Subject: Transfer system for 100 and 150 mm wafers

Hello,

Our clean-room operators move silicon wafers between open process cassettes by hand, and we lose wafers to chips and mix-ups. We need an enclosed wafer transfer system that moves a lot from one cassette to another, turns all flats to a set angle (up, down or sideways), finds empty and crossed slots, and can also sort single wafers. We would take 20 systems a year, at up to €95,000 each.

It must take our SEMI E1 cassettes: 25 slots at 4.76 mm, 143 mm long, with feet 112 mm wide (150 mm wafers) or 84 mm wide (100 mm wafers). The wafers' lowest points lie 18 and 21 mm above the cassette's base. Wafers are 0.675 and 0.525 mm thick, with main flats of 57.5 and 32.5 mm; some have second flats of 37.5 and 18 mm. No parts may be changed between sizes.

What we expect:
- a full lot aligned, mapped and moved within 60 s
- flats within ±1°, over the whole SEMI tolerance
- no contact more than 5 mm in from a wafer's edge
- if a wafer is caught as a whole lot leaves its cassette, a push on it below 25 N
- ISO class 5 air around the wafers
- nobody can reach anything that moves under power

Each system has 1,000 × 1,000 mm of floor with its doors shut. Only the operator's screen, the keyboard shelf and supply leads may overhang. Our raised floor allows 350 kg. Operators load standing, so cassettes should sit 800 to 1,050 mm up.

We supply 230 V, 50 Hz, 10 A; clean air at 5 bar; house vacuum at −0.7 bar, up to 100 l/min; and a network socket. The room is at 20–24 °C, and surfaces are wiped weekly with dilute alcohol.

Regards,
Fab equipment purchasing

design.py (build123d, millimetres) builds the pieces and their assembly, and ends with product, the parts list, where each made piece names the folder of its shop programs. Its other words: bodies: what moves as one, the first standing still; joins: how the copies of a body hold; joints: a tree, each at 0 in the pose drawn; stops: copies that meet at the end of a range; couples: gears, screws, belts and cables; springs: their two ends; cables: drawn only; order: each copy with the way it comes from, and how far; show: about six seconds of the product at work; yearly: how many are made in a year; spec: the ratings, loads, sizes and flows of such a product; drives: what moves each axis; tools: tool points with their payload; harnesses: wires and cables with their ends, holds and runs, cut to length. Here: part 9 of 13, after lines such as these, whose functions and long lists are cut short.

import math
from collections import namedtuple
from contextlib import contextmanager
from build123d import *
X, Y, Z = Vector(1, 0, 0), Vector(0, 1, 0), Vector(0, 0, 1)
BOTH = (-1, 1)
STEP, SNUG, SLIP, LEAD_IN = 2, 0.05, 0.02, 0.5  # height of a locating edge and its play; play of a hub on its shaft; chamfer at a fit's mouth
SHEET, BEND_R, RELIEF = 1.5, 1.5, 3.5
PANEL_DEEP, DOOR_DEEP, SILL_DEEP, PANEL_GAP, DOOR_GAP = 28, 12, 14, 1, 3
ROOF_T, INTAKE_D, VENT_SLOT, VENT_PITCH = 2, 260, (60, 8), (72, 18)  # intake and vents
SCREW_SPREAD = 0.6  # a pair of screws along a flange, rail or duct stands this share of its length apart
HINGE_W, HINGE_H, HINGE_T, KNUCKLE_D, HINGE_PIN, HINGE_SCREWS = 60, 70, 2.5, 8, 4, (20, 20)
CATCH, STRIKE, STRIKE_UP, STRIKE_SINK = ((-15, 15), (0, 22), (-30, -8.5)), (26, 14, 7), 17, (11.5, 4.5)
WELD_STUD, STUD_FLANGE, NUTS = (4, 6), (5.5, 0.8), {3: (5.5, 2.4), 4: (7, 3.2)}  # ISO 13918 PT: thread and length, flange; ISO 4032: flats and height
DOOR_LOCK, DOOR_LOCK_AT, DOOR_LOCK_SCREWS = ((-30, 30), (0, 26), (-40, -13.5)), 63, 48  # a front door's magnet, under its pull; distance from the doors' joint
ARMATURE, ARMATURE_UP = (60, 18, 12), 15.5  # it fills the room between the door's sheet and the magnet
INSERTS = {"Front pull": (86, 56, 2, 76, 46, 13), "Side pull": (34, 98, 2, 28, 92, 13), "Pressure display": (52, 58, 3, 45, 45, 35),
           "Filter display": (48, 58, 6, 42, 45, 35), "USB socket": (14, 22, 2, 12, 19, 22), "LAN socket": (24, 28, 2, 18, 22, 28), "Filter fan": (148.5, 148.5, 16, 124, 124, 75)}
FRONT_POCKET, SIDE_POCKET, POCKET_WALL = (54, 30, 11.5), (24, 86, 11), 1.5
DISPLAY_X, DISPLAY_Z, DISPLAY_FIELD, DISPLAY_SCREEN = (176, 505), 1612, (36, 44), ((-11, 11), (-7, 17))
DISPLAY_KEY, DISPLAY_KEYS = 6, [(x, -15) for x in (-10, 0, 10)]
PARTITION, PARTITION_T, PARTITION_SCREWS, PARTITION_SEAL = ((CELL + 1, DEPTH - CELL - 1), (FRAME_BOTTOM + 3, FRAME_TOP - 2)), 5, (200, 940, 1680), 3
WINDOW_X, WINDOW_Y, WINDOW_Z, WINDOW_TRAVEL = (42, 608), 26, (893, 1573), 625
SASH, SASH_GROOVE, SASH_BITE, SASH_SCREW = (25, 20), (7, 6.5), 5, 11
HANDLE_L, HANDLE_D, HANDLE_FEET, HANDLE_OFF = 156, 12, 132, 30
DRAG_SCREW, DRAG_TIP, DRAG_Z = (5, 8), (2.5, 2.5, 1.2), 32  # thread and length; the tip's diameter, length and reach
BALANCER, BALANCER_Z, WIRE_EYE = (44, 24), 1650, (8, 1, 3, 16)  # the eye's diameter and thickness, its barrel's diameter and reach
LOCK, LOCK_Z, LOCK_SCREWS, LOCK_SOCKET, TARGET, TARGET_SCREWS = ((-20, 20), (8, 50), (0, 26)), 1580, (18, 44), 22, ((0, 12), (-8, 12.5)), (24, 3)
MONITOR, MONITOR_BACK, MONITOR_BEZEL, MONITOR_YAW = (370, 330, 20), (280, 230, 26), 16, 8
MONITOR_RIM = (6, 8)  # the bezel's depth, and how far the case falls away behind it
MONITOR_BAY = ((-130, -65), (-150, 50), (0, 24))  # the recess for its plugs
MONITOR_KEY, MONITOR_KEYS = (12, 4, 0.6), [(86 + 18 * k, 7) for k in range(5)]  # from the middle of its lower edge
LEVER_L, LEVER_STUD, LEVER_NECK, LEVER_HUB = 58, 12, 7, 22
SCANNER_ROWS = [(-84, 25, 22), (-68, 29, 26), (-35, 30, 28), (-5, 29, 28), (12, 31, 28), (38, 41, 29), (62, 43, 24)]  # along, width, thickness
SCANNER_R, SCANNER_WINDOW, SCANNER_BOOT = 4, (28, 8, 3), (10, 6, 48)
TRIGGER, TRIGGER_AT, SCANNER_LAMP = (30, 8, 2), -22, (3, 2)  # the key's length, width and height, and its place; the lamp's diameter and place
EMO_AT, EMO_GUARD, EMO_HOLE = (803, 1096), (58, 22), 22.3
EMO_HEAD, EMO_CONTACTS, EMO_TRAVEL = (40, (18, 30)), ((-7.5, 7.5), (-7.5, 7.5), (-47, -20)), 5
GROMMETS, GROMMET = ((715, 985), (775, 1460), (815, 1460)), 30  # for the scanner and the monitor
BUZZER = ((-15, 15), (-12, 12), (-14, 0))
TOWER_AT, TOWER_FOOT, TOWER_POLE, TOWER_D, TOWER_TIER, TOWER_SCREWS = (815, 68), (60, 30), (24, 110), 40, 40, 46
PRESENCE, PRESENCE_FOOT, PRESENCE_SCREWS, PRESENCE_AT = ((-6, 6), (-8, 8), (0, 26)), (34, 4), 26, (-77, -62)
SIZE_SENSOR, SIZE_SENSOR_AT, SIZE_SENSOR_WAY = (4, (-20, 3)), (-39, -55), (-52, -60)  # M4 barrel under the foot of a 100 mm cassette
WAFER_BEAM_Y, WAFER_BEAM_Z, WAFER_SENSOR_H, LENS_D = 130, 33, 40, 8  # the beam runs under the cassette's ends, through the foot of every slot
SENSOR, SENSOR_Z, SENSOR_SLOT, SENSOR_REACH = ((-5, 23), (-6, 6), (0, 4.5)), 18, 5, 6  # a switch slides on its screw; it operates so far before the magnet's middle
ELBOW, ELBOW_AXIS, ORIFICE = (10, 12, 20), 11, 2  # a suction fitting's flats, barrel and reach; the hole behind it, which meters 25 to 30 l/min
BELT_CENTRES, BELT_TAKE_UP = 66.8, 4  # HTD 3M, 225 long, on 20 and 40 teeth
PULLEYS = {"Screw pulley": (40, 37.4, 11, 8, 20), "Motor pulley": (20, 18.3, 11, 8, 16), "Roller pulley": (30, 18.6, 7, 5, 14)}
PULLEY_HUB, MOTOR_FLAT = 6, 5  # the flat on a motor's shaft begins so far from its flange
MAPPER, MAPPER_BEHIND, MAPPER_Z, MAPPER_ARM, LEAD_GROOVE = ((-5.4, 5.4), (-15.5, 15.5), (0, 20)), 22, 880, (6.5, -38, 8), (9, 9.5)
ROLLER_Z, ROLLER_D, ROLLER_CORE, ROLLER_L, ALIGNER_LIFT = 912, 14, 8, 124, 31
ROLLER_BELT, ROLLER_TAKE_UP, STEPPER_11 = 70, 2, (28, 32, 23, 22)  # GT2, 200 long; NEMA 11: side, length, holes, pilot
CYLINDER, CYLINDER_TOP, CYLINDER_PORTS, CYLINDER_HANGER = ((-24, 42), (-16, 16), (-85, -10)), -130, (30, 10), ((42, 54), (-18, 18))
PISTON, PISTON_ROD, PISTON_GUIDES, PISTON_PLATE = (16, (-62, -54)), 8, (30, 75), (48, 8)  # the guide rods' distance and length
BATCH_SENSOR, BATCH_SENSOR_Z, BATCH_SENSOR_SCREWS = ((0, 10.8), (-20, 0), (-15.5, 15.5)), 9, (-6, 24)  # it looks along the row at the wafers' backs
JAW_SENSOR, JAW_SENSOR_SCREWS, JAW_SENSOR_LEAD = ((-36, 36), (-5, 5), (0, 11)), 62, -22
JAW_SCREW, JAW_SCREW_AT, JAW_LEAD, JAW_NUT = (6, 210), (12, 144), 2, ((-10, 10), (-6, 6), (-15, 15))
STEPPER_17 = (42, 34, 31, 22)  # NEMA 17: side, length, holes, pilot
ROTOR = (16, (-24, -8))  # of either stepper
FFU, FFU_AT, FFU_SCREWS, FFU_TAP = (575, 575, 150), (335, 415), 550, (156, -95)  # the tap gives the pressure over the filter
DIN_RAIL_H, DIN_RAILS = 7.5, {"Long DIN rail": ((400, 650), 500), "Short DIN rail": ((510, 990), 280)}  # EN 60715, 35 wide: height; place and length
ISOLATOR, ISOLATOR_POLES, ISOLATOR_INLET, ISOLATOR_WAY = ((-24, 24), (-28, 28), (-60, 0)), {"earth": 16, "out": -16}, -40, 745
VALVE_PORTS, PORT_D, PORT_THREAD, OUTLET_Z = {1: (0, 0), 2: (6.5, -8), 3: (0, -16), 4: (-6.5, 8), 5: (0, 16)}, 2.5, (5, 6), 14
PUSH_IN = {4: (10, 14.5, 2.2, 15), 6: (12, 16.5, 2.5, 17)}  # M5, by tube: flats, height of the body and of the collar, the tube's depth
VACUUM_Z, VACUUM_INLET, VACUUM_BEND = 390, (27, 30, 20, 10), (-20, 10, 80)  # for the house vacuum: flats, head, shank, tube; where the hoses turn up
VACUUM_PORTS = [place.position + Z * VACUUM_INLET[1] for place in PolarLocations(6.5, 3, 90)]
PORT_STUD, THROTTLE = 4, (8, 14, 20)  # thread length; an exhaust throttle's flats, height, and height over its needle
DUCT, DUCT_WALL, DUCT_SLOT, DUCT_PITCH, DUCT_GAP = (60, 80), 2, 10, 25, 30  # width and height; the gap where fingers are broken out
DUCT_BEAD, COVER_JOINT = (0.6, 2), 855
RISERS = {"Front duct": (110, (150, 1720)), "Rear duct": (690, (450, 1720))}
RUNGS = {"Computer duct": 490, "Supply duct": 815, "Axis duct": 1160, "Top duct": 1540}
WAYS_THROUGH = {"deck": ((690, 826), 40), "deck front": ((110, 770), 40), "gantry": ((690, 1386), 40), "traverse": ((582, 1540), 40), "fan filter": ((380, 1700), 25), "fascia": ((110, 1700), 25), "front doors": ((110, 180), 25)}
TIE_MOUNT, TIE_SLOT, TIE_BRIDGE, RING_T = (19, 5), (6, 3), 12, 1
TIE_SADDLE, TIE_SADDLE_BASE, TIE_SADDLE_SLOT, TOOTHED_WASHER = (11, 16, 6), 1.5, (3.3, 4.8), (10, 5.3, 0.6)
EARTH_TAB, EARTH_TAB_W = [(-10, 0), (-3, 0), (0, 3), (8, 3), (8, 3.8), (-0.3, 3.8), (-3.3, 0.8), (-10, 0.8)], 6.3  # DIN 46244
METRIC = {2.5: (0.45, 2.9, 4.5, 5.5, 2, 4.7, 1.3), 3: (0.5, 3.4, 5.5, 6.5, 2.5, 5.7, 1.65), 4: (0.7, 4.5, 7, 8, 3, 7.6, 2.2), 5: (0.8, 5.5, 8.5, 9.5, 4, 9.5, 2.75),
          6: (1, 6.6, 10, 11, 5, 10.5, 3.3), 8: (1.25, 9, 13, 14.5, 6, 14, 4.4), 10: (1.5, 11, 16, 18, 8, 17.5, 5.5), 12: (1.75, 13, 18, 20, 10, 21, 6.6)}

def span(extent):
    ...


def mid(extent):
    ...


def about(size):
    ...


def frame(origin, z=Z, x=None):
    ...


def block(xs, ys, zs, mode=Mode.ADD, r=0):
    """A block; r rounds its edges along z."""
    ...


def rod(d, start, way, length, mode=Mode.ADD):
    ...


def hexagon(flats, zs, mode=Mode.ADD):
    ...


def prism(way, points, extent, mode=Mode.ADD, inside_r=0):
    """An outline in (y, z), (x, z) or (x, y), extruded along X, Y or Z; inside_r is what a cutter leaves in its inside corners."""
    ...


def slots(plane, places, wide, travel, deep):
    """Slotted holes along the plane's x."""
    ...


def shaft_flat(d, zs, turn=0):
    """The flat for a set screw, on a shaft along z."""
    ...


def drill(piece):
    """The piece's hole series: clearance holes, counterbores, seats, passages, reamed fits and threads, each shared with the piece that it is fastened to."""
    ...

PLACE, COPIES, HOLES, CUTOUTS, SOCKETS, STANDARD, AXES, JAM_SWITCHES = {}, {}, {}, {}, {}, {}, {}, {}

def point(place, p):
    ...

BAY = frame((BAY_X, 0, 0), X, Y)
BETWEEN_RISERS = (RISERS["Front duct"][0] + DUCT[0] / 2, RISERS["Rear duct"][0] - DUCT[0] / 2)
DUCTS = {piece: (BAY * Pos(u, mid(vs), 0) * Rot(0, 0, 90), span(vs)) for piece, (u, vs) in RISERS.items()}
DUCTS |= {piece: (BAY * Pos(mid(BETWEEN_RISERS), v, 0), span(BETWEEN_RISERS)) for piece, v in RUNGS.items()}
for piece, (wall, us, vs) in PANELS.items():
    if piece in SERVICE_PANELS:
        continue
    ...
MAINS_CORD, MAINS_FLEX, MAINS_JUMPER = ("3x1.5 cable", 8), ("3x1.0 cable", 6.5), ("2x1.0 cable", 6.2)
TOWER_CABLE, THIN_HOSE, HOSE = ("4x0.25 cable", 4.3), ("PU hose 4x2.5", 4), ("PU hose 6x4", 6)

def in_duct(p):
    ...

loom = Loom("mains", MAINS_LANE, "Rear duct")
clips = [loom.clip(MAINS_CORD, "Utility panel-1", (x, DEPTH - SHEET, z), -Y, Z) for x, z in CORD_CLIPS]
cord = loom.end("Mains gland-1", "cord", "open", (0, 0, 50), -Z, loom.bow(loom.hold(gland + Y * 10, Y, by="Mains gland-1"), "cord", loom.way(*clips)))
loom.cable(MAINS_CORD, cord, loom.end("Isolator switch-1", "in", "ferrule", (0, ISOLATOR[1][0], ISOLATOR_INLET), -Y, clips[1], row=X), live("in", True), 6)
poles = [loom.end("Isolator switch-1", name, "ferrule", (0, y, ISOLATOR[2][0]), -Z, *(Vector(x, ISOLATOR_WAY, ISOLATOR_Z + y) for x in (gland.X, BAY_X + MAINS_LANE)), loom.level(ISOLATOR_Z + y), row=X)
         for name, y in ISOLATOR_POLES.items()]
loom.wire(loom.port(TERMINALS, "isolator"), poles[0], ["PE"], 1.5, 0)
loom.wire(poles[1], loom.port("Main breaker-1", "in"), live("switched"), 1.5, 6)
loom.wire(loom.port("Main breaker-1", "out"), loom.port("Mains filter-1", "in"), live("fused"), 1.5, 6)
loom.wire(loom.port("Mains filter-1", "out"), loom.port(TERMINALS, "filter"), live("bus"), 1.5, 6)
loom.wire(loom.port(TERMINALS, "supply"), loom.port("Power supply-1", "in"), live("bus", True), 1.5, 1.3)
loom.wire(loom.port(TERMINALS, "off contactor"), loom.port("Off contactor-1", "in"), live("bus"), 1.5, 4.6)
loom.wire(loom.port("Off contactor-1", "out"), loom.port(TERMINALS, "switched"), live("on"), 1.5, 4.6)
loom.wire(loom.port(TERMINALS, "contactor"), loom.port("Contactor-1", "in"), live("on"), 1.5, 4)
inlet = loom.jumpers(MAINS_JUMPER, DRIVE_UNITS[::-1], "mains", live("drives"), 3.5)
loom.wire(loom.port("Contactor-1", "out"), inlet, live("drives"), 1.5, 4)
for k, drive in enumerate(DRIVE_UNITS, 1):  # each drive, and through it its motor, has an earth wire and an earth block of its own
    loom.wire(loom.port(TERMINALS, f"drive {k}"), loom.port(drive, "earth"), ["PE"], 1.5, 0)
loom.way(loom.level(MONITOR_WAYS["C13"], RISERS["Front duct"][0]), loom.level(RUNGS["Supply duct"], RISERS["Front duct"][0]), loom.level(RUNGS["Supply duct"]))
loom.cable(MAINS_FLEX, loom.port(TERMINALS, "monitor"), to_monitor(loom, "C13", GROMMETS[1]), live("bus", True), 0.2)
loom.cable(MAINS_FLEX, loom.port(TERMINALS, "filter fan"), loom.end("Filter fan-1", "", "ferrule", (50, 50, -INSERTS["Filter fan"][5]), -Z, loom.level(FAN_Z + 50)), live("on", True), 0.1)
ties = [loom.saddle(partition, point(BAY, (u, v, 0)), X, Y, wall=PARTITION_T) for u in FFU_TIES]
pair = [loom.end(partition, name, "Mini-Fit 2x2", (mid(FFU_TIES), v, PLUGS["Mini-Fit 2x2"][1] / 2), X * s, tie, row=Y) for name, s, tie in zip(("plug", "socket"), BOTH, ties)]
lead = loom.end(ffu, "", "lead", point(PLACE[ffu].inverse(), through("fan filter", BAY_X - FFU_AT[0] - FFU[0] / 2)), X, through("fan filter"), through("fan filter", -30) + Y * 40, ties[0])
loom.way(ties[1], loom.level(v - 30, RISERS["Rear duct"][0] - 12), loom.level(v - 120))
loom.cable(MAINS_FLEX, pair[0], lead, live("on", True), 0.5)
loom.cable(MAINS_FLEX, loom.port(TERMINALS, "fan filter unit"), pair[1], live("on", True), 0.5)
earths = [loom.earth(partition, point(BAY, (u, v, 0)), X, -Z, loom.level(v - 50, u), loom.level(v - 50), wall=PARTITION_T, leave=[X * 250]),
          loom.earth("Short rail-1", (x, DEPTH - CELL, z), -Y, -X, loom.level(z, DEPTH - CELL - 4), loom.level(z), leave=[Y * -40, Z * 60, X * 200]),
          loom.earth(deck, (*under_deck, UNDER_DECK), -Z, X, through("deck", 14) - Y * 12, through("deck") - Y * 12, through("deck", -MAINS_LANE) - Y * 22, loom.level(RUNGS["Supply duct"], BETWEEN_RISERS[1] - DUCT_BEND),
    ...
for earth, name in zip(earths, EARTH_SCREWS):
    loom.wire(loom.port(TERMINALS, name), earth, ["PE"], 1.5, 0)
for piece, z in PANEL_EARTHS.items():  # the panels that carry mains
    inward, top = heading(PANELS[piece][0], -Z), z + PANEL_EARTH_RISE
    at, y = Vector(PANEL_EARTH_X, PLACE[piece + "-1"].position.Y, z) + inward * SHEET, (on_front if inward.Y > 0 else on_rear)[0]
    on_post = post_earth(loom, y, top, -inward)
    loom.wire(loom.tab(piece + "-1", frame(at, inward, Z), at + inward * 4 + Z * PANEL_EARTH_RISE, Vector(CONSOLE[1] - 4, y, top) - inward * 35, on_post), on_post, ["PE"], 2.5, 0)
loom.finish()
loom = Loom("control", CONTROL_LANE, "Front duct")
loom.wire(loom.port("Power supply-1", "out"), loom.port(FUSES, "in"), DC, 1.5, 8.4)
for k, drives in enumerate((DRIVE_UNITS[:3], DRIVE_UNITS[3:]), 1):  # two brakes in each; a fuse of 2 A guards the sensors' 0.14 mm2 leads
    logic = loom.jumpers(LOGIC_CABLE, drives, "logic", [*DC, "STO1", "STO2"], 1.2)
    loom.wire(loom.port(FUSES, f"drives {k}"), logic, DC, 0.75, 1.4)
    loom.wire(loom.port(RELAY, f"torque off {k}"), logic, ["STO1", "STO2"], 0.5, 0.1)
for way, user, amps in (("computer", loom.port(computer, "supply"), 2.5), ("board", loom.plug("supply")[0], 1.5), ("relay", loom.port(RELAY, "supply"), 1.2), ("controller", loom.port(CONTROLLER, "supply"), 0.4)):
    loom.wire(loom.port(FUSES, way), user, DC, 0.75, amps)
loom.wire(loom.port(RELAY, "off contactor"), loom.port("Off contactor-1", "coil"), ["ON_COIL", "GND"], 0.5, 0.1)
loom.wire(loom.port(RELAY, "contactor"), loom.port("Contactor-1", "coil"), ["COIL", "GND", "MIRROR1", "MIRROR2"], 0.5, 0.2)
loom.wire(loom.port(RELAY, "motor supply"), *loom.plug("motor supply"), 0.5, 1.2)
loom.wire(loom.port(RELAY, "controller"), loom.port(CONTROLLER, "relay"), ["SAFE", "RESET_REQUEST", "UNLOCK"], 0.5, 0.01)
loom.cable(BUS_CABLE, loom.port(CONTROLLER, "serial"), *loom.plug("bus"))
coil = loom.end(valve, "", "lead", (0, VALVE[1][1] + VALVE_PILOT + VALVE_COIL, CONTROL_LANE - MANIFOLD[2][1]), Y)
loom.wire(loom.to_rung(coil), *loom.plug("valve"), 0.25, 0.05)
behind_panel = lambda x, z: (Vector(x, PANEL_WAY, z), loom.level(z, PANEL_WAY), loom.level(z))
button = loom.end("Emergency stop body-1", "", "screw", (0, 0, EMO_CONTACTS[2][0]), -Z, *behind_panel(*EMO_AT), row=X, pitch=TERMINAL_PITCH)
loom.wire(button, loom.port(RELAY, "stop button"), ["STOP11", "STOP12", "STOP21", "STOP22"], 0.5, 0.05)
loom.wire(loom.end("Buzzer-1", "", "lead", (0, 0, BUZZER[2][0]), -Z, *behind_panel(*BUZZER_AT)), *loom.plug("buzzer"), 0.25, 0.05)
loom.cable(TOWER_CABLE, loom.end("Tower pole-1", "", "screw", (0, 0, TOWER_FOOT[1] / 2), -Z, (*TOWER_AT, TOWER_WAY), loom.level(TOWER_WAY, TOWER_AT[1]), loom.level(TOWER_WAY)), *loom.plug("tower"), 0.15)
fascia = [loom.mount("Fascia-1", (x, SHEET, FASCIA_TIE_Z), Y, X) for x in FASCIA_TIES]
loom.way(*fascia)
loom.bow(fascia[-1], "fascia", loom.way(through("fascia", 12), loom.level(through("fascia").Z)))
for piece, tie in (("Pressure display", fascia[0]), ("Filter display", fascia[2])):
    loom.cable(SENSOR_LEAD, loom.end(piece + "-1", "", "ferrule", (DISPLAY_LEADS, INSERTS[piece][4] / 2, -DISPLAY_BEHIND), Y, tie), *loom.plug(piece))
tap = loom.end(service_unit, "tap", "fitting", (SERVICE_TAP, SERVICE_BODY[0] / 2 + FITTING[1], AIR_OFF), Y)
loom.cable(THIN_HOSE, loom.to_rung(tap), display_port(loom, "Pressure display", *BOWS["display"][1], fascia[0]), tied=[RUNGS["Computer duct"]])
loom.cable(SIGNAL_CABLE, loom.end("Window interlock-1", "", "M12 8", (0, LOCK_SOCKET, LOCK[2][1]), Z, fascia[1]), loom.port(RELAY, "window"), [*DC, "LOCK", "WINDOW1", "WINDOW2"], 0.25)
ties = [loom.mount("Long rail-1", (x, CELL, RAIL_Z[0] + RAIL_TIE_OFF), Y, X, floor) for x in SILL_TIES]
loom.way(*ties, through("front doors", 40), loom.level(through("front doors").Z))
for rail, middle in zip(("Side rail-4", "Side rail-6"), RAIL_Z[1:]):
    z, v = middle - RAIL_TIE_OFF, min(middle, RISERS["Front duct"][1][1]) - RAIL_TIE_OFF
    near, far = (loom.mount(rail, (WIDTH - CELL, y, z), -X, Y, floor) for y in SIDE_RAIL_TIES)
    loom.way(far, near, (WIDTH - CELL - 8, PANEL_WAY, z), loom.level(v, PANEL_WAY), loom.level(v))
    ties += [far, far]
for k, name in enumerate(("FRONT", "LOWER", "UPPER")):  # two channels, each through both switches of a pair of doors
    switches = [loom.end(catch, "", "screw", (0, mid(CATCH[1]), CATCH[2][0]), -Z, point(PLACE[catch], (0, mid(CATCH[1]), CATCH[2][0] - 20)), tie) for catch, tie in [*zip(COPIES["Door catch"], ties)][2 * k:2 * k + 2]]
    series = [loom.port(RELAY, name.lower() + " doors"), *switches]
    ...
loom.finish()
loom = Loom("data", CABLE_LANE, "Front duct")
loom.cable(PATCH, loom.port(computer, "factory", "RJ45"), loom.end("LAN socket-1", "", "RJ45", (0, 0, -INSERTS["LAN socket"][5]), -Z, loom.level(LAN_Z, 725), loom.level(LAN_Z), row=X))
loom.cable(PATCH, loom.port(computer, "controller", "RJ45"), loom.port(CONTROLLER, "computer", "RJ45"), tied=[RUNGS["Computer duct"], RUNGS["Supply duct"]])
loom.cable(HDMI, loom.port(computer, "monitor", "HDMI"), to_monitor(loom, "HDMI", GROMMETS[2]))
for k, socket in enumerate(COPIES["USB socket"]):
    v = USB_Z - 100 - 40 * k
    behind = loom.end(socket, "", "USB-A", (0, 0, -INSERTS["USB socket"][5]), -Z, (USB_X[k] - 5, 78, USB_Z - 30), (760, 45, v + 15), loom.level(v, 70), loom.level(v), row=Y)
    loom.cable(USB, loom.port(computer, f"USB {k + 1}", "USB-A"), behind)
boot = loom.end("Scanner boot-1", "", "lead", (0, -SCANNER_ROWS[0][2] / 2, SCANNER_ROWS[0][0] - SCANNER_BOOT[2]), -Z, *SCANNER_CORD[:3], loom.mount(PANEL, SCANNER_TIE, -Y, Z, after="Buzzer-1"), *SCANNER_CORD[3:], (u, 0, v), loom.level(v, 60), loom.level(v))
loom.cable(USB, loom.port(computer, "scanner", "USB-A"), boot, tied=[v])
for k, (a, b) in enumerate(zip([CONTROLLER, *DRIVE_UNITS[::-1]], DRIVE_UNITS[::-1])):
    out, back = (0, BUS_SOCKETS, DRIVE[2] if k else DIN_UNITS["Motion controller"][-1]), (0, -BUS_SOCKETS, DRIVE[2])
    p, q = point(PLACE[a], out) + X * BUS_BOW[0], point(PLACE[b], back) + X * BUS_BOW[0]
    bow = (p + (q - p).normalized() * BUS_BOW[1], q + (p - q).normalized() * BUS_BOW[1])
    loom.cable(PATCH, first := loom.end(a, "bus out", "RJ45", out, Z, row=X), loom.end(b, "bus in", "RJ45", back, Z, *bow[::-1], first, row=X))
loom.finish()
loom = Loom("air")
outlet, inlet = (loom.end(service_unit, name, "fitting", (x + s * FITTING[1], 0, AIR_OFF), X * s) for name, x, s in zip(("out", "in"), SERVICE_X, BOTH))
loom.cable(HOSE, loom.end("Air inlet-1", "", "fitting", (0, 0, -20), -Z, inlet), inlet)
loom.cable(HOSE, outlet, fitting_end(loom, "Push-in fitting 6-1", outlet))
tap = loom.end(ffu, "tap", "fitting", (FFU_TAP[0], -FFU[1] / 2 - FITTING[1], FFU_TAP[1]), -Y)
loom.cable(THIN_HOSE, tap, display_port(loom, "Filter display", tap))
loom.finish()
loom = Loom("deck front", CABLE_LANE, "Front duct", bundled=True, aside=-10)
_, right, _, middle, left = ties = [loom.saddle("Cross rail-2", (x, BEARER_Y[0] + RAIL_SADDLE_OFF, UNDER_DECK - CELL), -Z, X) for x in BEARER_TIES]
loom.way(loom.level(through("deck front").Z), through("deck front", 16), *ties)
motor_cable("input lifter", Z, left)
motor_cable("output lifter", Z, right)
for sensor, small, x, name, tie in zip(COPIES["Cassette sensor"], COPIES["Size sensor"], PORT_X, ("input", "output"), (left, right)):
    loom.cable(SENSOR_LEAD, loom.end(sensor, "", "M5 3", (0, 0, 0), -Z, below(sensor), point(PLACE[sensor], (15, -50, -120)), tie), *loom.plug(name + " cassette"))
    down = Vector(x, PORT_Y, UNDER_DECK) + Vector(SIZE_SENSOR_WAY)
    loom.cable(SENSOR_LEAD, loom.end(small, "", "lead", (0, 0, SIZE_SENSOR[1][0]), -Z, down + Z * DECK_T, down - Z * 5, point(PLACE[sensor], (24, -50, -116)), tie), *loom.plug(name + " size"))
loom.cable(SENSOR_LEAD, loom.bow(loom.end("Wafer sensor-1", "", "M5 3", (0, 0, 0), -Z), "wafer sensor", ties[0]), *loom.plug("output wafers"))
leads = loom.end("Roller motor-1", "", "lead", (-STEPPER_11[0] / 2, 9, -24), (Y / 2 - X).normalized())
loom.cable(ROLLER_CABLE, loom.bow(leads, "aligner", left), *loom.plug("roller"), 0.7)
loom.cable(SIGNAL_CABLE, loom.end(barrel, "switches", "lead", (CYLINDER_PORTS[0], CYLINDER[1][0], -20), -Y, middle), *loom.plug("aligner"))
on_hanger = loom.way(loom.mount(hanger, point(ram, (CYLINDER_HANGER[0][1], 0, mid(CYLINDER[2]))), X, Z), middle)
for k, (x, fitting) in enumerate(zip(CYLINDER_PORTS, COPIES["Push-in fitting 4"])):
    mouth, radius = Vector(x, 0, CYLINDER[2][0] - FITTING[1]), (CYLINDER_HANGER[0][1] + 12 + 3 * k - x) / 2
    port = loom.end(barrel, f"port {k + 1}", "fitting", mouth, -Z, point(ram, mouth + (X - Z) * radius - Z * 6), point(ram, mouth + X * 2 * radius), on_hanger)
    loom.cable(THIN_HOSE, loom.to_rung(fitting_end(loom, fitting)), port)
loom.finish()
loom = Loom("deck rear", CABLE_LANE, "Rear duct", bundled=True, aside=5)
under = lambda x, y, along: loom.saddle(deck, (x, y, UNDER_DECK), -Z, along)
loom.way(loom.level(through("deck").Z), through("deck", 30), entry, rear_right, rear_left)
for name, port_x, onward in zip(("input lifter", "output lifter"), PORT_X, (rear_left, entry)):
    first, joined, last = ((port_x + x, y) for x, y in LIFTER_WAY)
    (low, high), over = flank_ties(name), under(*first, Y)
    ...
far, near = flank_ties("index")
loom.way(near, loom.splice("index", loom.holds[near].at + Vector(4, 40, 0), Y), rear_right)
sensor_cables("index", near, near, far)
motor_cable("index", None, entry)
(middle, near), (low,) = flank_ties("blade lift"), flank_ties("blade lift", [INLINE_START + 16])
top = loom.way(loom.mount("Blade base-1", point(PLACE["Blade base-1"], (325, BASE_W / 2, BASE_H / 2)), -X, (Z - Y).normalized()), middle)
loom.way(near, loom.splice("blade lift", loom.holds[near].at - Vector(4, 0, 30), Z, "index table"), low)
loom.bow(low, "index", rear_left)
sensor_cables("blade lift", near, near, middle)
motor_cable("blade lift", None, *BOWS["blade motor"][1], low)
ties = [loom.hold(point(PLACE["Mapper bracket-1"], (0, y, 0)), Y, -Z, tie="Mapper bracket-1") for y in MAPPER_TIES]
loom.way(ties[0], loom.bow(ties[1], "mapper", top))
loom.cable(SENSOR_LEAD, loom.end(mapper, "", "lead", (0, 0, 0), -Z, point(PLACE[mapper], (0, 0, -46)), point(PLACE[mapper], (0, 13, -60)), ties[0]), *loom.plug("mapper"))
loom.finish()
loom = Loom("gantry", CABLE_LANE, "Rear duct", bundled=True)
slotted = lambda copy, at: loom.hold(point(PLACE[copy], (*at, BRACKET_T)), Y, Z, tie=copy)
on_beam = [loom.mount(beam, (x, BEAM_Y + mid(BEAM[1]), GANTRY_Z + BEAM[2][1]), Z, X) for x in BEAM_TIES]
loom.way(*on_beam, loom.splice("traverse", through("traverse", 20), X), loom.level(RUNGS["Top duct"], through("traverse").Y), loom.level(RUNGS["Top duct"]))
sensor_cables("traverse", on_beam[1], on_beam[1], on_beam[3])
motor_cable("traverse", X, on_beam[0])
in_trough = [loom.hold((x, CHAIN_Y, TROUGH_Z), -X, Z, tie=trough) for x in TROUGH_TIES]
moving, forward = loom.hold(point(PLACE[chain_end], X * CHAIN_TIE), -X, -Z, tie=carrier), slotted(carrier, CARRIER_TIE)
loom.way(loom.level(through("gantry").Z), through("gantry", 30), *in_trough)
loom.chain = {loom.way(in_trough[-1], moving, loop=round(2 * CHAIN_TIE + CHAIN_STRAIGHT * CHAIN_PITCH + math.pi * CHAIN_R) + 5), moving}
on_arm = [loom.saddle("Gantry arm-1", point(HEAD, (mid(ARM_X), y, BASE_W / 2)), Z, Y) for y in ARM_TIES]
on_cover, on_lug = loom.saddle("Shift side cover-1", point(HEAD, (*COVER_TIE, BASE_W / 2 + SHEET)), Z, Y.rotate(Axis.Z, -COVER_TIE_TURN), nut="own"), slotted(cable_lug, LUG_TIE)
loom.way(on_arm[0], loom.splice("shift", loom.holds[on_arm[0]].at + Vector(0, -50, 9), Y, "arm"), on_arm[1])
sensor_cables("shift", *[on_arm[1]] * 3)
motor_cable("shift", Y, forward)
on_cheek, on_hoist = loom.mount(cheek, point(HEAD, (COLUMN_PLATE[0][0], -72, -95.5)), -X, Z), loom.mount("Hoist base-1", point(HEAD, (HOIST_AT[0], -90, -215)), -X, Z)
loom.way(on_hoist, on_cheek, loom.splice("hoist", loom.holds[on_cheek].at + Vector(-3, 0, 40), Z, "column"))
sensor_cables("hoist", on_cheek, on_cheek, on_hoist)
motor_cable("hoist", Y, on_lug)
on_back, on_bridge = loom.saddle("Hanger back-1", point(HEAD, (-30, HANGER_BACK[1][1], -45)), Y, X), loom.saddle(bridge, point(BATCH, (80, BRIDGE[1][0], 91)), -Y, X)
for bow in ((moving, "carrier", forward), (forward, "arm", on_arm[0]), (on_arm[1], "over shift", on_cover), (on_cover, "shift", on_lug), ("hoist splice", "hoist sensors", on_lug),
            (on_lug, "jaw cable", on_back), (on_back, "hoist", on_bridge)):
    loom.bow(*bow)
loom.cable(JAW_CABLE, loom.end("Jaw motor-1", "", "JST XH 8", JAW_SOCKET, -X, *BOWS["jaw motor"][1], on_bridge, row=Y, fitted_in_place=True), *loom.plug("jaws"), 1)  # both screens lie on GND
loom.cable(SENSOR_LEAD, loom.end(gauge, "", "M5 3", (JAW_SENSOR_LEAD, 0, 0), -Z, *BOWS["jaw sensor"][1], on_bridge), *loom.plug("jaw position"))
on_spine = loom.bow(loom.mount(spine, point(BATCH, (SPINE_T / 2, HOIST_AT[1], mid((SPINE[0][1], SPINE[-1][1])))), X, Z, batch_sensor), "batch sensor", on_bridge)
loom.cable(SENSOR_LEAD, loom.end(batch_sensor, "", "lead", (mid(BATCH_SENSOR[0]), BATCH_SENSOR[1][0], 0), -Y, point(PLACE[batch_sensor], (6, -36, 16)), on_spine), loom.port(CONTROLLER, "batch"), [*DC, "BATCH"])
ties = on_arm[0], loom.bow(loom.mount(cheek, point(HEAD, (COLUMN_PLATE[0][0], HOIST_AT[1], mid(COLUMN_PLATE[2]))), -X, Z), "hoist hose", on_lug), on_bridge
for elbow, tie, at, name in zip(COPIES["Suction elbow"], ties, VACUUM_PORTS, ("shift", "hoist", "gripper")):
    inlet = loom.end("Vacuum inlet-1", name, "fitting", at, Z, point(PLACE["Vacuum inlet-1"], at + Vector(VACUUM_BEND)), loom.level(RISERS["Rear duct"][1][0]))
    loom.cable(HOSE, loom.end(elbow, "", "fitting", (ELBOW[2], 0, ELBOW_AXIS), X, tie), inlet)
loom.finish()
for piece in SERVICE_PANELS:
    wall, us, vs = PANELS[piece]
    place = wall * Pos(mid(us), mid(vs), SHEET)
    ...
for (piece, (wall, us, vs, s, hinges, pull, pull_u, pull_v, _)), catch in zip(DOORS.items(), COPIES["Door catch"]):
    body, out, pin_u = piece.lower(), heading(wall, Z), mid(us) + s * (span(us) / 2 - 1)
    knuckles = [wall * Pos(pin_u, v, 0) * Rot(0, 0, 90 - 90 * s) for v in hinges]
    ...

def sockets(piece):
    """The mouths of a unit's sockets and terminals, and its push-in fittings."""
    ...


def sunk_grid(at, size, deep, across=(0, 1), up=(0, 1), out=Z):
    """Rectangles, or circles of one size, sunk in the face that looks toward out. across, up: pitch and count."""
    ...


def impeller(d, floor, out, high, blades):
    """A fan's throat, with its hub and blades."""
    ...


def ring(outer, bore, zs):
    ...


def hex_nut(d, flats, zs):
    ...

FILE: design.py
def timing_pulley(piece):
    teeth, outside, wide, bore, hub = PULLEYS[piece]
    with BuildPart() as p:
        with BuildSketch(Plane.XY.offset(PULLEY_HUB + 1)):
            Circle(outside / 2)
            with PolarLocations(outside / 2, teeth):
                Rectangle(2.4 * outside / teeth, 1.7 * outside / teeth, mode=Mode.SUBTRACT)
        extrude(amount=wide)
        rod(hub, (0, 0, 0), Z, PULLEY_HUB)
        for z in (PULLEY_HUB, PULLEY_HUB + 1 + wide):
            rod(outside + 4, (0, 0, z), Z, 1)
        rod(bore, (0, 0, 0), Z, PULLEY_HUB + wide + 2, Mode.SUBTRACT)
        drill(piece)
    return p.part


def make_screw_pulley():
    return timing_pulley("Screw pulley")


def make_motor_pulley():
    return timing_pulley("Motor pulley")


def make_roller_pulley():
    return timing_pulley("Roller pulley")


def timing_belt(first, second, centres, wide, thick):  # its back only
    with BuildPart() as p:
        with BuildSketch():
            for grow, mode in ((thick, Mode.ADD), (0, Mode.SUBTRACT)):
                a, b = PULLEYS[first][1] / 2 + grow, PULLEYS[second][1] / 2 + grow
                s = (a - b) / centres
                c = math.sqrt(1 - s * s)
                with BuildLine():
                    ThreePointArc((a * s, a * c), (-a, 0), (a * s, -a * c))
                    ThreePointArc((centres + b * s, -b * c), (centres + b, 0), (centres + b * s, b * c))
                    for k in BOTH:
                        Line((a * s, k * a * c), (centres + b * s, k * b * c))
                make_face(mode=mode)
        extrude(amount=wide)
    return p.part


def make_lifter_belt():
    return timing_belt("Screw pulley", "Motor pulley", BELT_CENTRES, 9, 1.2)


def make_roller_belt():
    return timing_belt("Roller pulley", "Roller pulley", ROLLER_BELT, 6, 0.7)


def stepper(piece, sizes, bore, through):
    side, length, _, pilot = sizes
    with BuildPart() as p:
        block(about(side), about(side), (-length, 0))
        chamfer(p.edges().filter_by(Axis.Z), side / 14)
        rod(pilot, (0, 0, 0), Z, 2)
        rod(bore + 0.1, (0, 0, 2), -Z, through + 2, Mode.SUBTRACT)
        rod(ROTOR[0] + 2 * SNUG, (0, 0, ROTOR[1][0] - SNUG), Z, span(ROTOR[1]) + 2 * SNUG, Mode.SUBTRACT)
        sockets(piece)
        drill(piece)
    return p.part


def make_roller_motor():
    return stepper("Roller motor", STEPPER_11, 5, 20)


def make_jaw_motor():
    return stepper("Jaw motor", STEPPER_17, JAW_SCREW[0], STEPPER_17[1])


def make_roller_motor_shaft():
    with BuildPart() as p:
        rod(5, (0, 0, -8), Z, 28)
        shaft_flat(5, (MOTOR_FLAT, 20), -90)
        rod(ROTOR[0], (0, 0, ROTOR[1][0]), Z, span(ROTOR[1]))
    return p.part


def make_jaw_screw():
    with BuildPart() as p:
        rod(JAW_SCREW[0], (0, 0, -(JAW_SCREW[1] + STEPPER_17[1]) / 2), Z, JAW_SCREW[1])
        rod(ROTOR[0], (0, 0, ROTOR[1][0]), Z, span(ROTOR[1]))
    return p.part


def jaw_nut(piece):
    with BuildPart() as p:
        block(*JAW_NUT)
        rod(JAW_SCREW[0] + 0.1, (JAW_NUT[0][0], 0, 0), X, span(JAW_NUT[0]), Mode.SUBTRACT)
        drill(piece)
    return p.part


def make_left_jaw_nut():
    return jaw_nut("Left jaw nut")


def make_right_jaw_nut():
    return jaw_nut("Right jaw nut")


def make_aligner_cylinder():
    with BuildPart() as p:
        block(*CYLINDER, r=2)
        bore, (under, over) = PISTON
        rod(bore + 2 * SNUG, (0, 0, under), Z, over + ALIGNER_LIFT - under, Mode.SUBTRACT)
        rod(PISTON_ROD + 2 * SNUG, (0, 0, 0), -Z, -over, Mode.SUBTRACT)
        for x in about(PISTON_GUIDES[0]):
            rod(PISTON_ROD + 2 * SNUG, (x, 0, 0), -Z, PISTON_GUIDES[1] + 5, Mode.SUBTRACT)
        sockets("Aligner cylinder")
        drill("Aligner cylinder")
    return p.part


def make_aligner_piston():
    with BuildPart() as p:
        bore, (under, over) = PISTON
        block(about(PISTON_PLATE[0]), CYLINDER[1], (-PISTON_PLATE[1], 0), r=2)
        rod(PISTON_ROD, (0, 0, 0), -Z, -over)
        rod(bore, (0, 0, under), Z, over - under)
        for x in about(PISTON_GUIDES[0]):
            rod(PISTON_ROD, (x, 0, 0), -Z, PISTON_GUIDES[1])
        drill("Aligner piston")
    return p.part


def make_axis_sensor():
    with BuildPart() as p:
        block(*SENSOR, r=1)
        slots(Plane((0, 0, SENSOR[2][1]), Y, Z), [(0, 0)], METRIC[3][1], SENSOR_SLOT, span(SENSOR[2]))
    return p.part


def make_mapper():
    with BuildPart() as p:
        block(*MAPPER, r=1)
        block(about(7), about(14), (MAPPER[2][1] - 0.5, MAPPER[2][1]), Mode.SUBTRACT)
        drill("Mapper")
    return p.part


def make_batch_sensor():
    with BuildPart() as p:
        block(*BATCH_SENSOR, r=1)
        block([mid(BATCH_SENSOR[0]) + x for x in about(7)], (-0.5, 0), about(14), Mode.SUBTRACT)
        drill("Batch sensor")
    return p.part


def make_suction_elbow():
    flats, barrel, reach = ELBOW
    with BuildPart() as p:
        rod(PORT_THREAD[0], (0, 0, 0), -Z, PORT_STUD)
        hexagon(flats, (0, 4))
        rod(flats - 1, (0, 0, 0), Z, ELBOW_AXIS)
        rod(barrel, (reach, 0, ELBOW_AXIS), -X, reach + flats / 2)
        rod(HOSE[1], (reach, 0, ELBOW_AXIS), -X, PUSH_IN[HOSE[1]][-1], Mode.SUBTRACT)
        rod(PORT_D + 1, (reach, 0, ELBOW_AXIS), -X, reach + PORT_D, Mode.SUBTRACT)
        rod(PORT_D, (0, 0, ELBOW_AXIS), -Z, ELBOW_AXIS + PORT_STUD, Mode.SUBTRACT)
    return p.part


def make_vacuum_inlet():
    flats, head, shank, tube = VACUUM_INLET
    with BuildPart() as p:
        hexagon(flats, (0, 6))
        rod(flats - 1, (0, 0, 0), Z, head)
        rod(20, (0, 0, 0), -Z, shank)
        rod(tube, (0, 0, -shank), Z, shank + head / 2, Mode.SUBTRACT)
        for at in VACUUM_PORTS:
            rod(HOSE[1], at, -Z, PUSH_IN[HOSE[1]][-1], Mode.SUBTRACT)
    return p.part


def make_vacuum_inlet_nut():
    return hex_nut(20, 24, (-5, 0))


def make_cassette_sensor():
    with BuildPart() as p:
        block(*PRESENCE, r=2)
        block(PRESENCE[0], about(PRESENCE_FOOT[0]), (0, PRESENCE_FOOT[1]), r=2)
        sockets("Cassette sensor")
        drill("Cassette sensor")
    return p.part


def make_size_sensor():
    with BuildPart() as p:
        rod(SIZE_SENSOR[0], (0, 0, SIZE_SENSOR[1][0]), Z, span(SIZE_SENSOR[1]))
    return p.part


def beam_post(piece):
    with BuildPart() as p:
        block(*PRESENCE[:2], (0, WAFER_SENSOR_H), r=2)
        block(PRESENCE[0], about(PRESENCE_FOOT[0]), (0, PRESENCE_FOOT[1]), r=2)
        rod(LENS_D, (PRESENCE[0][1], 0, WAFER_BEAM_Z), -X, 0.5, Mode.SUBTRACT)
        sockets(piece)
        drill(piece)
    return p.part


def make_wafer_sensor():
    return beam_post("Wafer sensor")


def make_reflector():
    return beam_post("Reflector")


def make_jaw_position_sensor():
    with BuildPart() as p:
        block(*JAW_SENSOR, r=1)
        sockets("Jaw position sensor")
        drill("Jaw position sensor")
    return p.part


def make_window_handle():
    with BuildPart() as p:
        rod(HANDLE_D, (-HANDLE_L / 2, -HANDLE_OFF, 0), X, HANDLE_L)
        chamfer(p.edges().filter_by(GeomType.CIRCLE), 1)
        for s in BOTH:
            rod(HANDLE_D - 2, (s * HANDLE_FEET / 2, 0, 0), -Y, HANDLE_OFF)
        drill("Window handle")
    return p.part


def make_drag_screw():
    with BuildPart() as p:
        rod(DRAG_SCREW[0], (0, 0, DRAG_TIP[2]), Z, DRAG_SCREW[1] - DRAG_TIP[2])
        rod(DRAG_TIP[0], (0, 0, 0), Z, DRAG_TIP[1], Mode.SUBTRACT)
        hexagon(2.5, (DRAG_SCREW[1] - 3, DRAG_SCREW[1]), Mode.SUBTRACT)
    return p.part


def make_drag_screw_tip():
    return ring(DRAG_TIP[0], 0, (0, DRAG_TIP[1]))


def make_spring_balancer():
    with BuildPart() as p:
        rod(BALANCER[0], (0, 0, 0), Z, BALANCER[1])
        drill("Spring balancer")
    return p.part


def make_window_interlock():
    with BuildPart() as p:
        block(*LOCK)
        block(LOCK[0], (WINDOW_Y + SASH[1] / 2 + 1, LOCK[1][1]), (WINDOW_Z[1] - LOCK_Z, 0))
        sockets("Window interlock")
        drill("Window interlock")
    return p.part


def make_interlock_target():
    with BuildPart() as p:
        block(LOCK[0], *TARGET)
        drill("Interlock target")
    return p.part


def hinge_leaf(piece, hand):
    """The frame's leaf (hand 1) has the outer knuckles and the pin, the door's the middle knuckle."""
    axis, third = KNUCKLE_D / 2, HINGE_H / 6
    own, other = [(-HINGE_H / 2, -third), (third, HINGE_H / 2)], [(-third, third)]
    if hand < 0:
        own, other = [(0.1 - third, third - 0.1)], [(-HINGE_H / 2, 0.1 - third), (third - 0.1, HINGE_H / 2)]
    with BuildPart() as p:
        block(sorted((0, hand * HINGE_W / 2)), about(HINGE_H), (0, HINGE_T))
        fillet(p.edges().filter_by(Axis.Z).group_by(Axis.X)[-1 if hand > 0 else 0], 4)
        for ys in other:
            block(about(KNUCKLE_D + 0.6), ys, (0, KNUCKLE_D), Mode.SUBTRACT)
        for ys in own:
            rod(KNUCKLE_D - 0.2, (0, ys[0], axis), Y, span(ys))
        rod(HINGE_PIN + 0.1 * (hand < 0), (0, -HINGE_H / 2, axis), Y, HINGE_H, Mode.ADD if hand > 0 else Mode.SUBTRACT)
        drill(piece)
    return p.part


def make_hinge_frame_leaf():
    return hinge_leaf("Hinge frame leaf", 1)


def make_hinge_door_leaf():
    return hinge_leaf("Hinge door leaf", -1)


def make_door_catch():
    with BuildPart() as p:
        block(*CATCH)
        block(CATCH[0], (0, 8), (-DOOR_DEEP - 1, 0), Mode.SUBTRACT)
        drill("Door catch")
    return p.part


def make_door_strike():
    with BuildPart() as p:
        block(about(STRIKE[0]), about(STRIKE[1]), (-STRIKE[2], 0), r=2)
        rod(STRIKE_SINK[0], (0, 0, -STRIKE[2]), Z, STRIKE_SINK[1], Mode.SUBTRACT)
        rod(STUD_FLANGE[0] + 0.5, (0, 0, 0), -Z, 1, Mode.SUBTRACT)
        Hole(METRIC[4][1] / 2)
    return p.part


def make_door_lock():
    with BuildPart() as p:
        block(*DOOR_LOCK)
        drill("Door lock")
    return p.part


def make_lock_armature():
    wide, high, thick = ARMATURE
    with BuildPart() as p:
        block(about(wide), about(high), (-thick, 0), r=2)
        rod(STRIKE_SINK[0], (0, 0, -thick), Z, thick - STRIKE[2] + STRIKE_SINK[1], Mode.SUBTRACT)
        rod(STUD_FLANGE[0] + 0.5, (0, 0, 0), -Z, 1, Mode.SUBTRACT)
        rod(METRIC[4][1], (0, 0, 0), -Z, thick, Mode.SUBTRACT)
    return p.part


def make_earth_tab():
    with BuildPart() as p:
        prism(Y, EARTH_TAB, about(EARTH_TAB_W))
    return p.part


def snap_in(piece):
    """Rim, body and two barbs that catch behind the sheet."""
    rim_w, rim_h, rim_t, wide, high, deep = INSERTS[piece]
    block(about(rim_w), about(rim_h), (0, rim_t), r=min(3, rim_w / 10))
    block(about(wide - 0.2), about(high - 0.2), (-deep, 0))
    for s in BOTH:
        prism(X, [(s * (high / 2 - 0.2), -SHEET), (s * (high / 2 + 0.5), -SHEET), (s * (high / 2 - 0.2), -SHEET - 5)], about(wide / 2))
    return rim_t


def make_front_pull():
    with BuildPart() as p:
        face = snap_in("Front pull")
        block(about(FRONT_POCKET[0]), about(FRONT_POCKET[1]), (-FRONT_POCKET[2], face), Mode.SUBTRACT, r=2)
    return p.part


def make_front_pull_pocket():
    with BuildPart() as p:
        wide, high, deep = FRONT_POCKET
        block(about(wide), about(high), (-deep, POCKET_WALL), r=2)
        block(about(wide - 2 * POCKET_WALL), about(high - 2 * POCKET_WALL), (POCKET_WALL - deep, POCKET_WALL), Mode.SUBTRACT, r=1)
    return p.part


def make_side_pull():
    with BuildPart() as p:
        face = snap_in("Side pull")
        block(about(SIDE_POCKET[0]), about(SIDE_POCKET[1]), (-SIDE_POCKET[2], face), Mode.SUBTRACT, r=3)
    return p.part


def display(piece):
    with BuildPart() as p:
        face = snap_in(piece)
        block(*map(about, DISPLAY_FIELD), (face - 1, face), Mode.SUBTRACT, r=2)
        for at in DISPLAY_KEYS:
            rod(DISPLAY_KEY, (*at, face - 1), Z, 1)
        sockets(piece)
    return p.part


def display_screen(piece):
    face = INSERTS[piece][2]
    with BuildPart() as p:
        block(*DISPLAY_SCREEN, (face - 1, face - 0.3))
    return p.part


def make_pressure_display():
    return display("Pressure display")


def make_filter_display():
    return display("Filter display")


def make_pressure_display_screen():
    return display_screen("Pressure display")


def make_filter_display_screen():
    return display_screen("Filter display")


def make_usb_socket():
    with BuildPart() as p:
        block(about(5.2), about(12.6), (-9, snap_in("USB socket")), Mode.SUBTRACT)
        sockets("USB socket")
    return p.part


def make_lan_socket():
    with BuildPart() as p:
        block(about(11.8), about(9), (-12, snap_in("LAN socket")), Mode.SUBTRACT)
        sockets("LAN socket")
    return p.part


def make_filter_fan():
    with BuildPart() as p:
        face = snap_in("Filter fan")
        wide, _, deep = INSERTS["Filter fan"][3:]
        sunk_grid((0, 0, face), (wide, 8), 8, up=(14, 9))  # louvres over the filter mat
        impeller(wide - 10, (0, 0, 38 - deep), -Z, 38, 5)
        sockets("Filter fan")
    return p.part


def grommet(d, wall):
    with BuildPart() as p:
        rod(d + 6, (0, 0, 0), Z, 2)
        rod(d, (0, 0, 0), -Z, wall)
        rod(d + 2, (0, 0, -wall), -Z, 2)
        Hole(d / 2 - 3)
    return p.part


def make_grommet():
    return grommet(GROMMET, SHEET)


def make_partition_grommet_25():
    return grommet(25, PARTITION_T)


def make_partition_grommet_40():
    return grommet(40, PARTITION_T)


def make_buzzer():
    with BuildPart() as p:
        block(*BUZZER, r=4)
        drill("Buzzer")
    return p.part

def make_emergency_stop_body():
    with BuildPart() as p:
        rod(EMO_GUARD[0], (0, 0, 0), Z, EMO_GUARD[1])
        rod(EMO_GUARD[0] - 6, (0, 0, 2), Z, EMO_GUARD[1], Mode.SUBTRACT)
        rod(29.5, (0, 0, 0), Z, 11)
        rod(22, (0, 0, 0), -Z, -EMO_CONTACTS[2][1])
        block(*EMO_CONTACTS)
        rod(12.1, (0, 0, 11), -Z, 12, Mode.SUBTRACT)
        rod(16.1, (0, 0, 0), -Z, 8, Mode.SUBTRACT)
    return p.part


def make_emergency_stop_head():
    with BuildPart() as p:
        rod(EMO_HEAD[0], (0, 0, EMO_HEAD[1][0]), Z, span(EMO_HEAD[1]))
        fillet(p.edges().sort_by(Axis.Z)[-1], 5)
        rod(12, (0, 0, 0), Z, EMO_HEAD[1][0])
        rod(16, (0, 0, 0), -Z, 3)
    return p.part


def make_isolator_plate():
    with BuildPart() as p:
        block(about(64), about(64), (0, 5), r=5)
        rod(22, (0, 0, 0), -Z, 14)
    return p.part


def make_isolator_knob():
    with BuildPart() as p:
        rod(44, (0, 0, 5), Z, 8)
        block(about(12), about(52), (5, 30), r=4)
    return p.part


def make_isolator_switch():
    with BuildPart() as p:
        block(*ISOLATOR, r=3)
        rod(22, (0, 0, 0), -Z, 15, Mode.SUBTRACT)
        sockets("Isolator switch")
    return p.part


def make_air_inlet():
    with BuildPart() as p:
        hexagon(17, (0, 8))
        rod(14, (0, 0, 12), -Z, 32)
        Hole(3)
    return p.part


def make_mains_gland():
    with BuildPart() as p:
        hexagon(24, (0, 20))
        rod(20, (0, 0, 26), -Z, 36)
        Hole(MAINS_CORD[1] / 2)
    return p.part


def make_tower_foot():
    with BuildPart() as p:
        with BuildSketch(Plane.XZ):
            Polygon((7, 0), (TOWER_FOOT[0] / 2, 0), (TOWER_FOOT[0] / 2, 5), (20, 18), (17, TOWER_FOOT[1]), (TOWER_POLE[0] / 2, TOWER_FOOT[1]), (TOWER_POLE[0] / 2, TOWER_FOOT[1] / 2), (7, TOWER_FOOT[1] / 2), align=None)
        revolve()
        drill("Tower foot")
    return p.part


def make_tower_pole():
    with BuildPart() as p:
        rod(TOWER_POLE[0], (0, 0, TOWER_FOOT[1] / 2), Z, TOWER_POLE[1] + 1.3 * TOWER_TIER - TOWER_FOOT[1] / 2)
        rod(TOWER_D, (0, 0, TOWER_POLE[1]), Z, TOWER_TIER)
    return p.part


def tower_lamp(tier):
    """Each tier plugs onto the spigot of the one below."""
    foot = (0, 0, TOWER_POLE[1] + tier * TOWER_TIER)
    with BuildPart() as p:
        rod(TOWER_D, foot, Z, TOWER_TIER)
        if tier < 3:
            rod(TOWER_POLE[0], foot, Z, 1.3 * TOWER_TIER)
        rod(TOWER_POLE[0], foot, Z, 0.3 * TOWER_TIER, Mode.SUBTRACT)
    return p.part


def make_green_lamp():
    return tower_lamp(1)


def make_amber_lamp():
    return tower_lamp(2)


def make_red_lamp():
    return tower_lamp(3)


def make_lever_stud():
    with BuildPart() as p:
        rod(6, (0, 0, 0), Z, LEVER_STUD)
        rod(11, (0, 0, LEVER_STUD), Z, LEVER_NECK)
    return p.part


def make_clamp_lever():
    with BuildPart() as p:
        rod(14, (0, 0, LEVER_STUD + LEVER_NECK), Z, LEVER_HUB)
        fillet(p.edges().sort_by(Axis.Z)[-1], 2.5)
        for x, z, wide, high in ((-2, 35, 11, 9), (-LEVER_L, 41, 8, 7)):
            with BuildSketch(Plane.YZ.offset(x)):
                with Locations((0, z)):
                    RectangleRounded(wide, high, 2.5)
        loft()
    return p.part


def trigger(mode):
    with BuildSketch(Plane.XZ.offset(SCANNER_ROWS[3][2]), mode=Mode.PRIVATE) as outline:
        with Locations((0, TRIGGER_AT)):
            SlotOverall(*TRIGGER[:2], rotation=90)
    extrude(outline.sketch, TRIGGER[2], both=True, mode=mode)


def make_scanner():
    with BuildPart() as p:
        for along, wide, thick in SCANNER_ROWS:
            with BuildSketch(Plane.XY.offset(along)):
                with Locations((0, -thick / 2)):
                    RectangleRounded(wide, thick, 0.33 * thick)
        loft()
        ends = p.faces().sort_by(Axis.Z)
        fillet(ends[0].edges() + ends[-1].edges(), SCANNER_R)
        sunk_grid((0, -thick / 2, along), SCANNER_WINDOW[:2], SCANNER_WINDOW[2])
        rod(SCANNER_LAMP[0], (0, 1 - SCANNER_ROWS[3][2], SCANNER_LAMP[1]), -Y, 3, Mode.SUBTRACT)
        trigger(Mode.SUBTRACT)
    return p.part


def make_scanner_trigger():
    with BuildPart() as p:
        trigger(Mode.ADD)
        fillet(p.faces().sort_by(Axis.Y)[0].edges(), 0.75 * TRIGGER[2])
    return p.part


def make_scanner_boot():
    with BuildPart() as p:
        with Locations(frame((0, -SCANNER_ROWS[0][2] / 2, SCANNER_ROWS[0][0]), -Z)):
            Cone(SCANNER_BOOT[0] / 2, SCANNER_BOOT[1] / 2, SCANNER_BOOT[2], align=(Align.CENTER, Align.CENTER, Align.MIN))
    return p.part


MONITOR_FACE = MONITOR_BACK[2] + MONITOR[2]
SCREEN = [about(size - 2 * MONITOR_BEZEL) for size in MONITOR[:2]]


def make_monitor():
    with BuildPart() as p:
        for z, grow in ((0, 0), (MONITOR_BACK[2], 50)):
            with BuildSketch(Plane.XY.offset(z)):
                RectangleRounded(MONITOR_BACK[0] + grow, MONITOR_BACK[1] + grow, 20)
        loft()
        rim = MONITOR_FACE - MONITOR_RIM[0]
        block(about(MONITOR[0]), about(MONITOR[1]), (rim, MONITOR_FACE), r=4)
        for z, less in ((MONITOR_BACK[2], 2 * MONITOR_RIM[1]), (rim, 0)):
            with BuildSketch(Plane.XY.offset(z)):
                RectangleRounded(MONITOR[0] - less, MONITOR[1] - less, 4)
        loft()
        chamfer(p.edges().group_by(Axis.Z)[-1], 1.5)
        block(*SCREEN, (MONITOR_FACE - 5, MONITOR_FACE), Mode.SUBTRACT)
        block(about(40), about(40), (0, 3), Mode.SUBTRACT)
        with Locations([(x, y - MONITOR[1] / 2, MONITOR_FACE + MONITOR_KEY[2] / 2) for x, y in MONITOR_KEYS]):
            Box(*MONITOR_KEY)
        block(*MONITOR_BAY, Mode.SUBTRACT)
        sockets("Monitor")
        drill("Monitor")
    return p.part


def make_monitor_screen():
    with BuildPart() as p:
        block(*[about(span(side) - 2) for side in SCREEN], (MONITOR_FACE - 5, MONITOR_FACE - 3))
    return p.part


def make_fan_filter_unit():
    with BuildPart() as p:
        block(about(FFU[0]), about(FFU[1]), (-FFU[2], 0))
        impeller(INTAKE_D, (0, 0, -60), Z, 60, 7)
        sunk_grid((0, 0, -FFU[2]), (FFU[0] - 40, FFU[1] - 40), 3, out=-Z)
        sunk_grid((0, 0, -FFU[2]), (6, FFU[1] - 50), 50, (15, 35), out=-Z)  # the filter's pleats
        sockets("Fan filter unit")
        drill("Fan filter unit")
    return p.part


def din_rail(piece):
    with BuildPart() as p:
        half = [(13.5, 0), (13.5, DIN_RAIL_H - 1), (17.5, DIN_RAIL_H - 1), (17.5, DIN_RAIL_H), (12.5, DIN_RAIL_H), (12.5, 1)]
        prism(X, half + [(-y, z) for y, z in half[::-1]], about(DIN_RAILS[piece][1]))
        drill(piece)
    return p.part


def make_long_din_rail():
    return din_rail("Long DIN rail")


def make_short_din_rail():
    return din_rail("Short DIN rail")


def wiring_duct(piece):
    """Slotted duct, with its fingers broken out where a bundle leaves and its floor cut round the grommets."""
    (place, length), (wide, high) = DUCTS[piece], DUCT
    with BuildPart() as p:
        block(about(length), about(wide), (0, high))
        block(about(length), about(wide - 2 * DUCT_WALL), (DUCT_WALL, high - DUCT_BEAD[1]), Mode.SUBTRACT)
        block(about(length), about(wide - 2 * (DUCT_WALL + DUCT_BEAD[0])), (DUCT_WALL, high), Mode.SUBTRACT)
        with BuildSketch(Plane.XY.offset(3 * DUCT_WALL)):
            with GridLocations(DUCT_PITCH, 0, int(length / DUCT_PITCH) - 1, 1):
                Rectangle(DUCT_SLOT, wide)
            with Locations(sorted(CUTOUTS[piece])):
                Rectangle(DUCT_GAP, 4 * DUCT_WALL)
            if piece in RISERS:
                with Locations([(v - place.position.Z, math.copysign(wide / 2, place.position.Y - mid(BETWEEN_RISERS))) for v in RUNGS.values()]):
                    Rectangle(wide, 4 * DUCT_WALL)
        extrude(amount=high, mode=Mode.SUBTRACT)
        for at, d in WAYS_THROUGH.values():
            if in_duct(point(BAY, (*at, 1))) == piece:
                rod(d + 8, point(place.inverse() * BAY, (*at, 0)), Z, DUCT_WALL, Mode.SUBTRACT)
        slots(Plane.XY.offset(DUCT_WALL), [(x, 0) for x in about(SCREW_SPREAD * length)], METRIC[4][1], DUCT_SLOT / 2, DUCT_WALL)
    return p.part


def make_front_duct():
    return wiring_duct("Front duct")


def make_rear_duct():
    return wiring_duct("Rear duct")


def make_computer_duct():
    return wiring_duct("Computer duct")


def make_supply_duct():
    return wiring_duct("Supply duct")


def make_axis_duct():
    return wiring_duct("Axis duct")


def make_top_duct():
    return wiring_duct("Top duct")


def duct_cover(length):
    with BuildPart() as p:
        block(about(length), about(DUCT[0]), (0, DUCT_WALL))
        (barb, under), wall = DUCT_BEAD, DUCT[0] / 2 - DUCT_WALL - 0.1
        hook = [(barb, 0), (barb, -under - 0.1), (0, -under - 0.1), (barb, -under - 2), (barb + 1, -under - 2), (barb + 1, 0)]
        for s in BOTH:
            prism(X, [(s * (wall - y), z) for y, z in hook], about(length))
    return p.part


def make_tie_mount():
    side, high = TIE_MOUNT
    with BuildPart() as p:
        block(about(side), about(side), (0, 1.5), r=2)
        block(about(side / 2 + 2), about(6), (0, high))
        block(about(6), about(6), (1.5, high - 1.5), Mode.SUBTRACT)
    return p.part


def make_tie_saddle():
    long, wide, high = TIE_SADDLE
    with BuildPart() as p:
        block(about(long), about(wide), (0, high), r=1.5)
        block(about(long), about(wide / 2), (TIE_SADDLE_BASE, high), Mode.SUBTRACT)  # the screw's head lies between two bridges
        block(about(6), about(wide), TIE_SADDLE_SLOT, Mode.SUBTRACT)
        drill("Tie saddle")
    return p.part
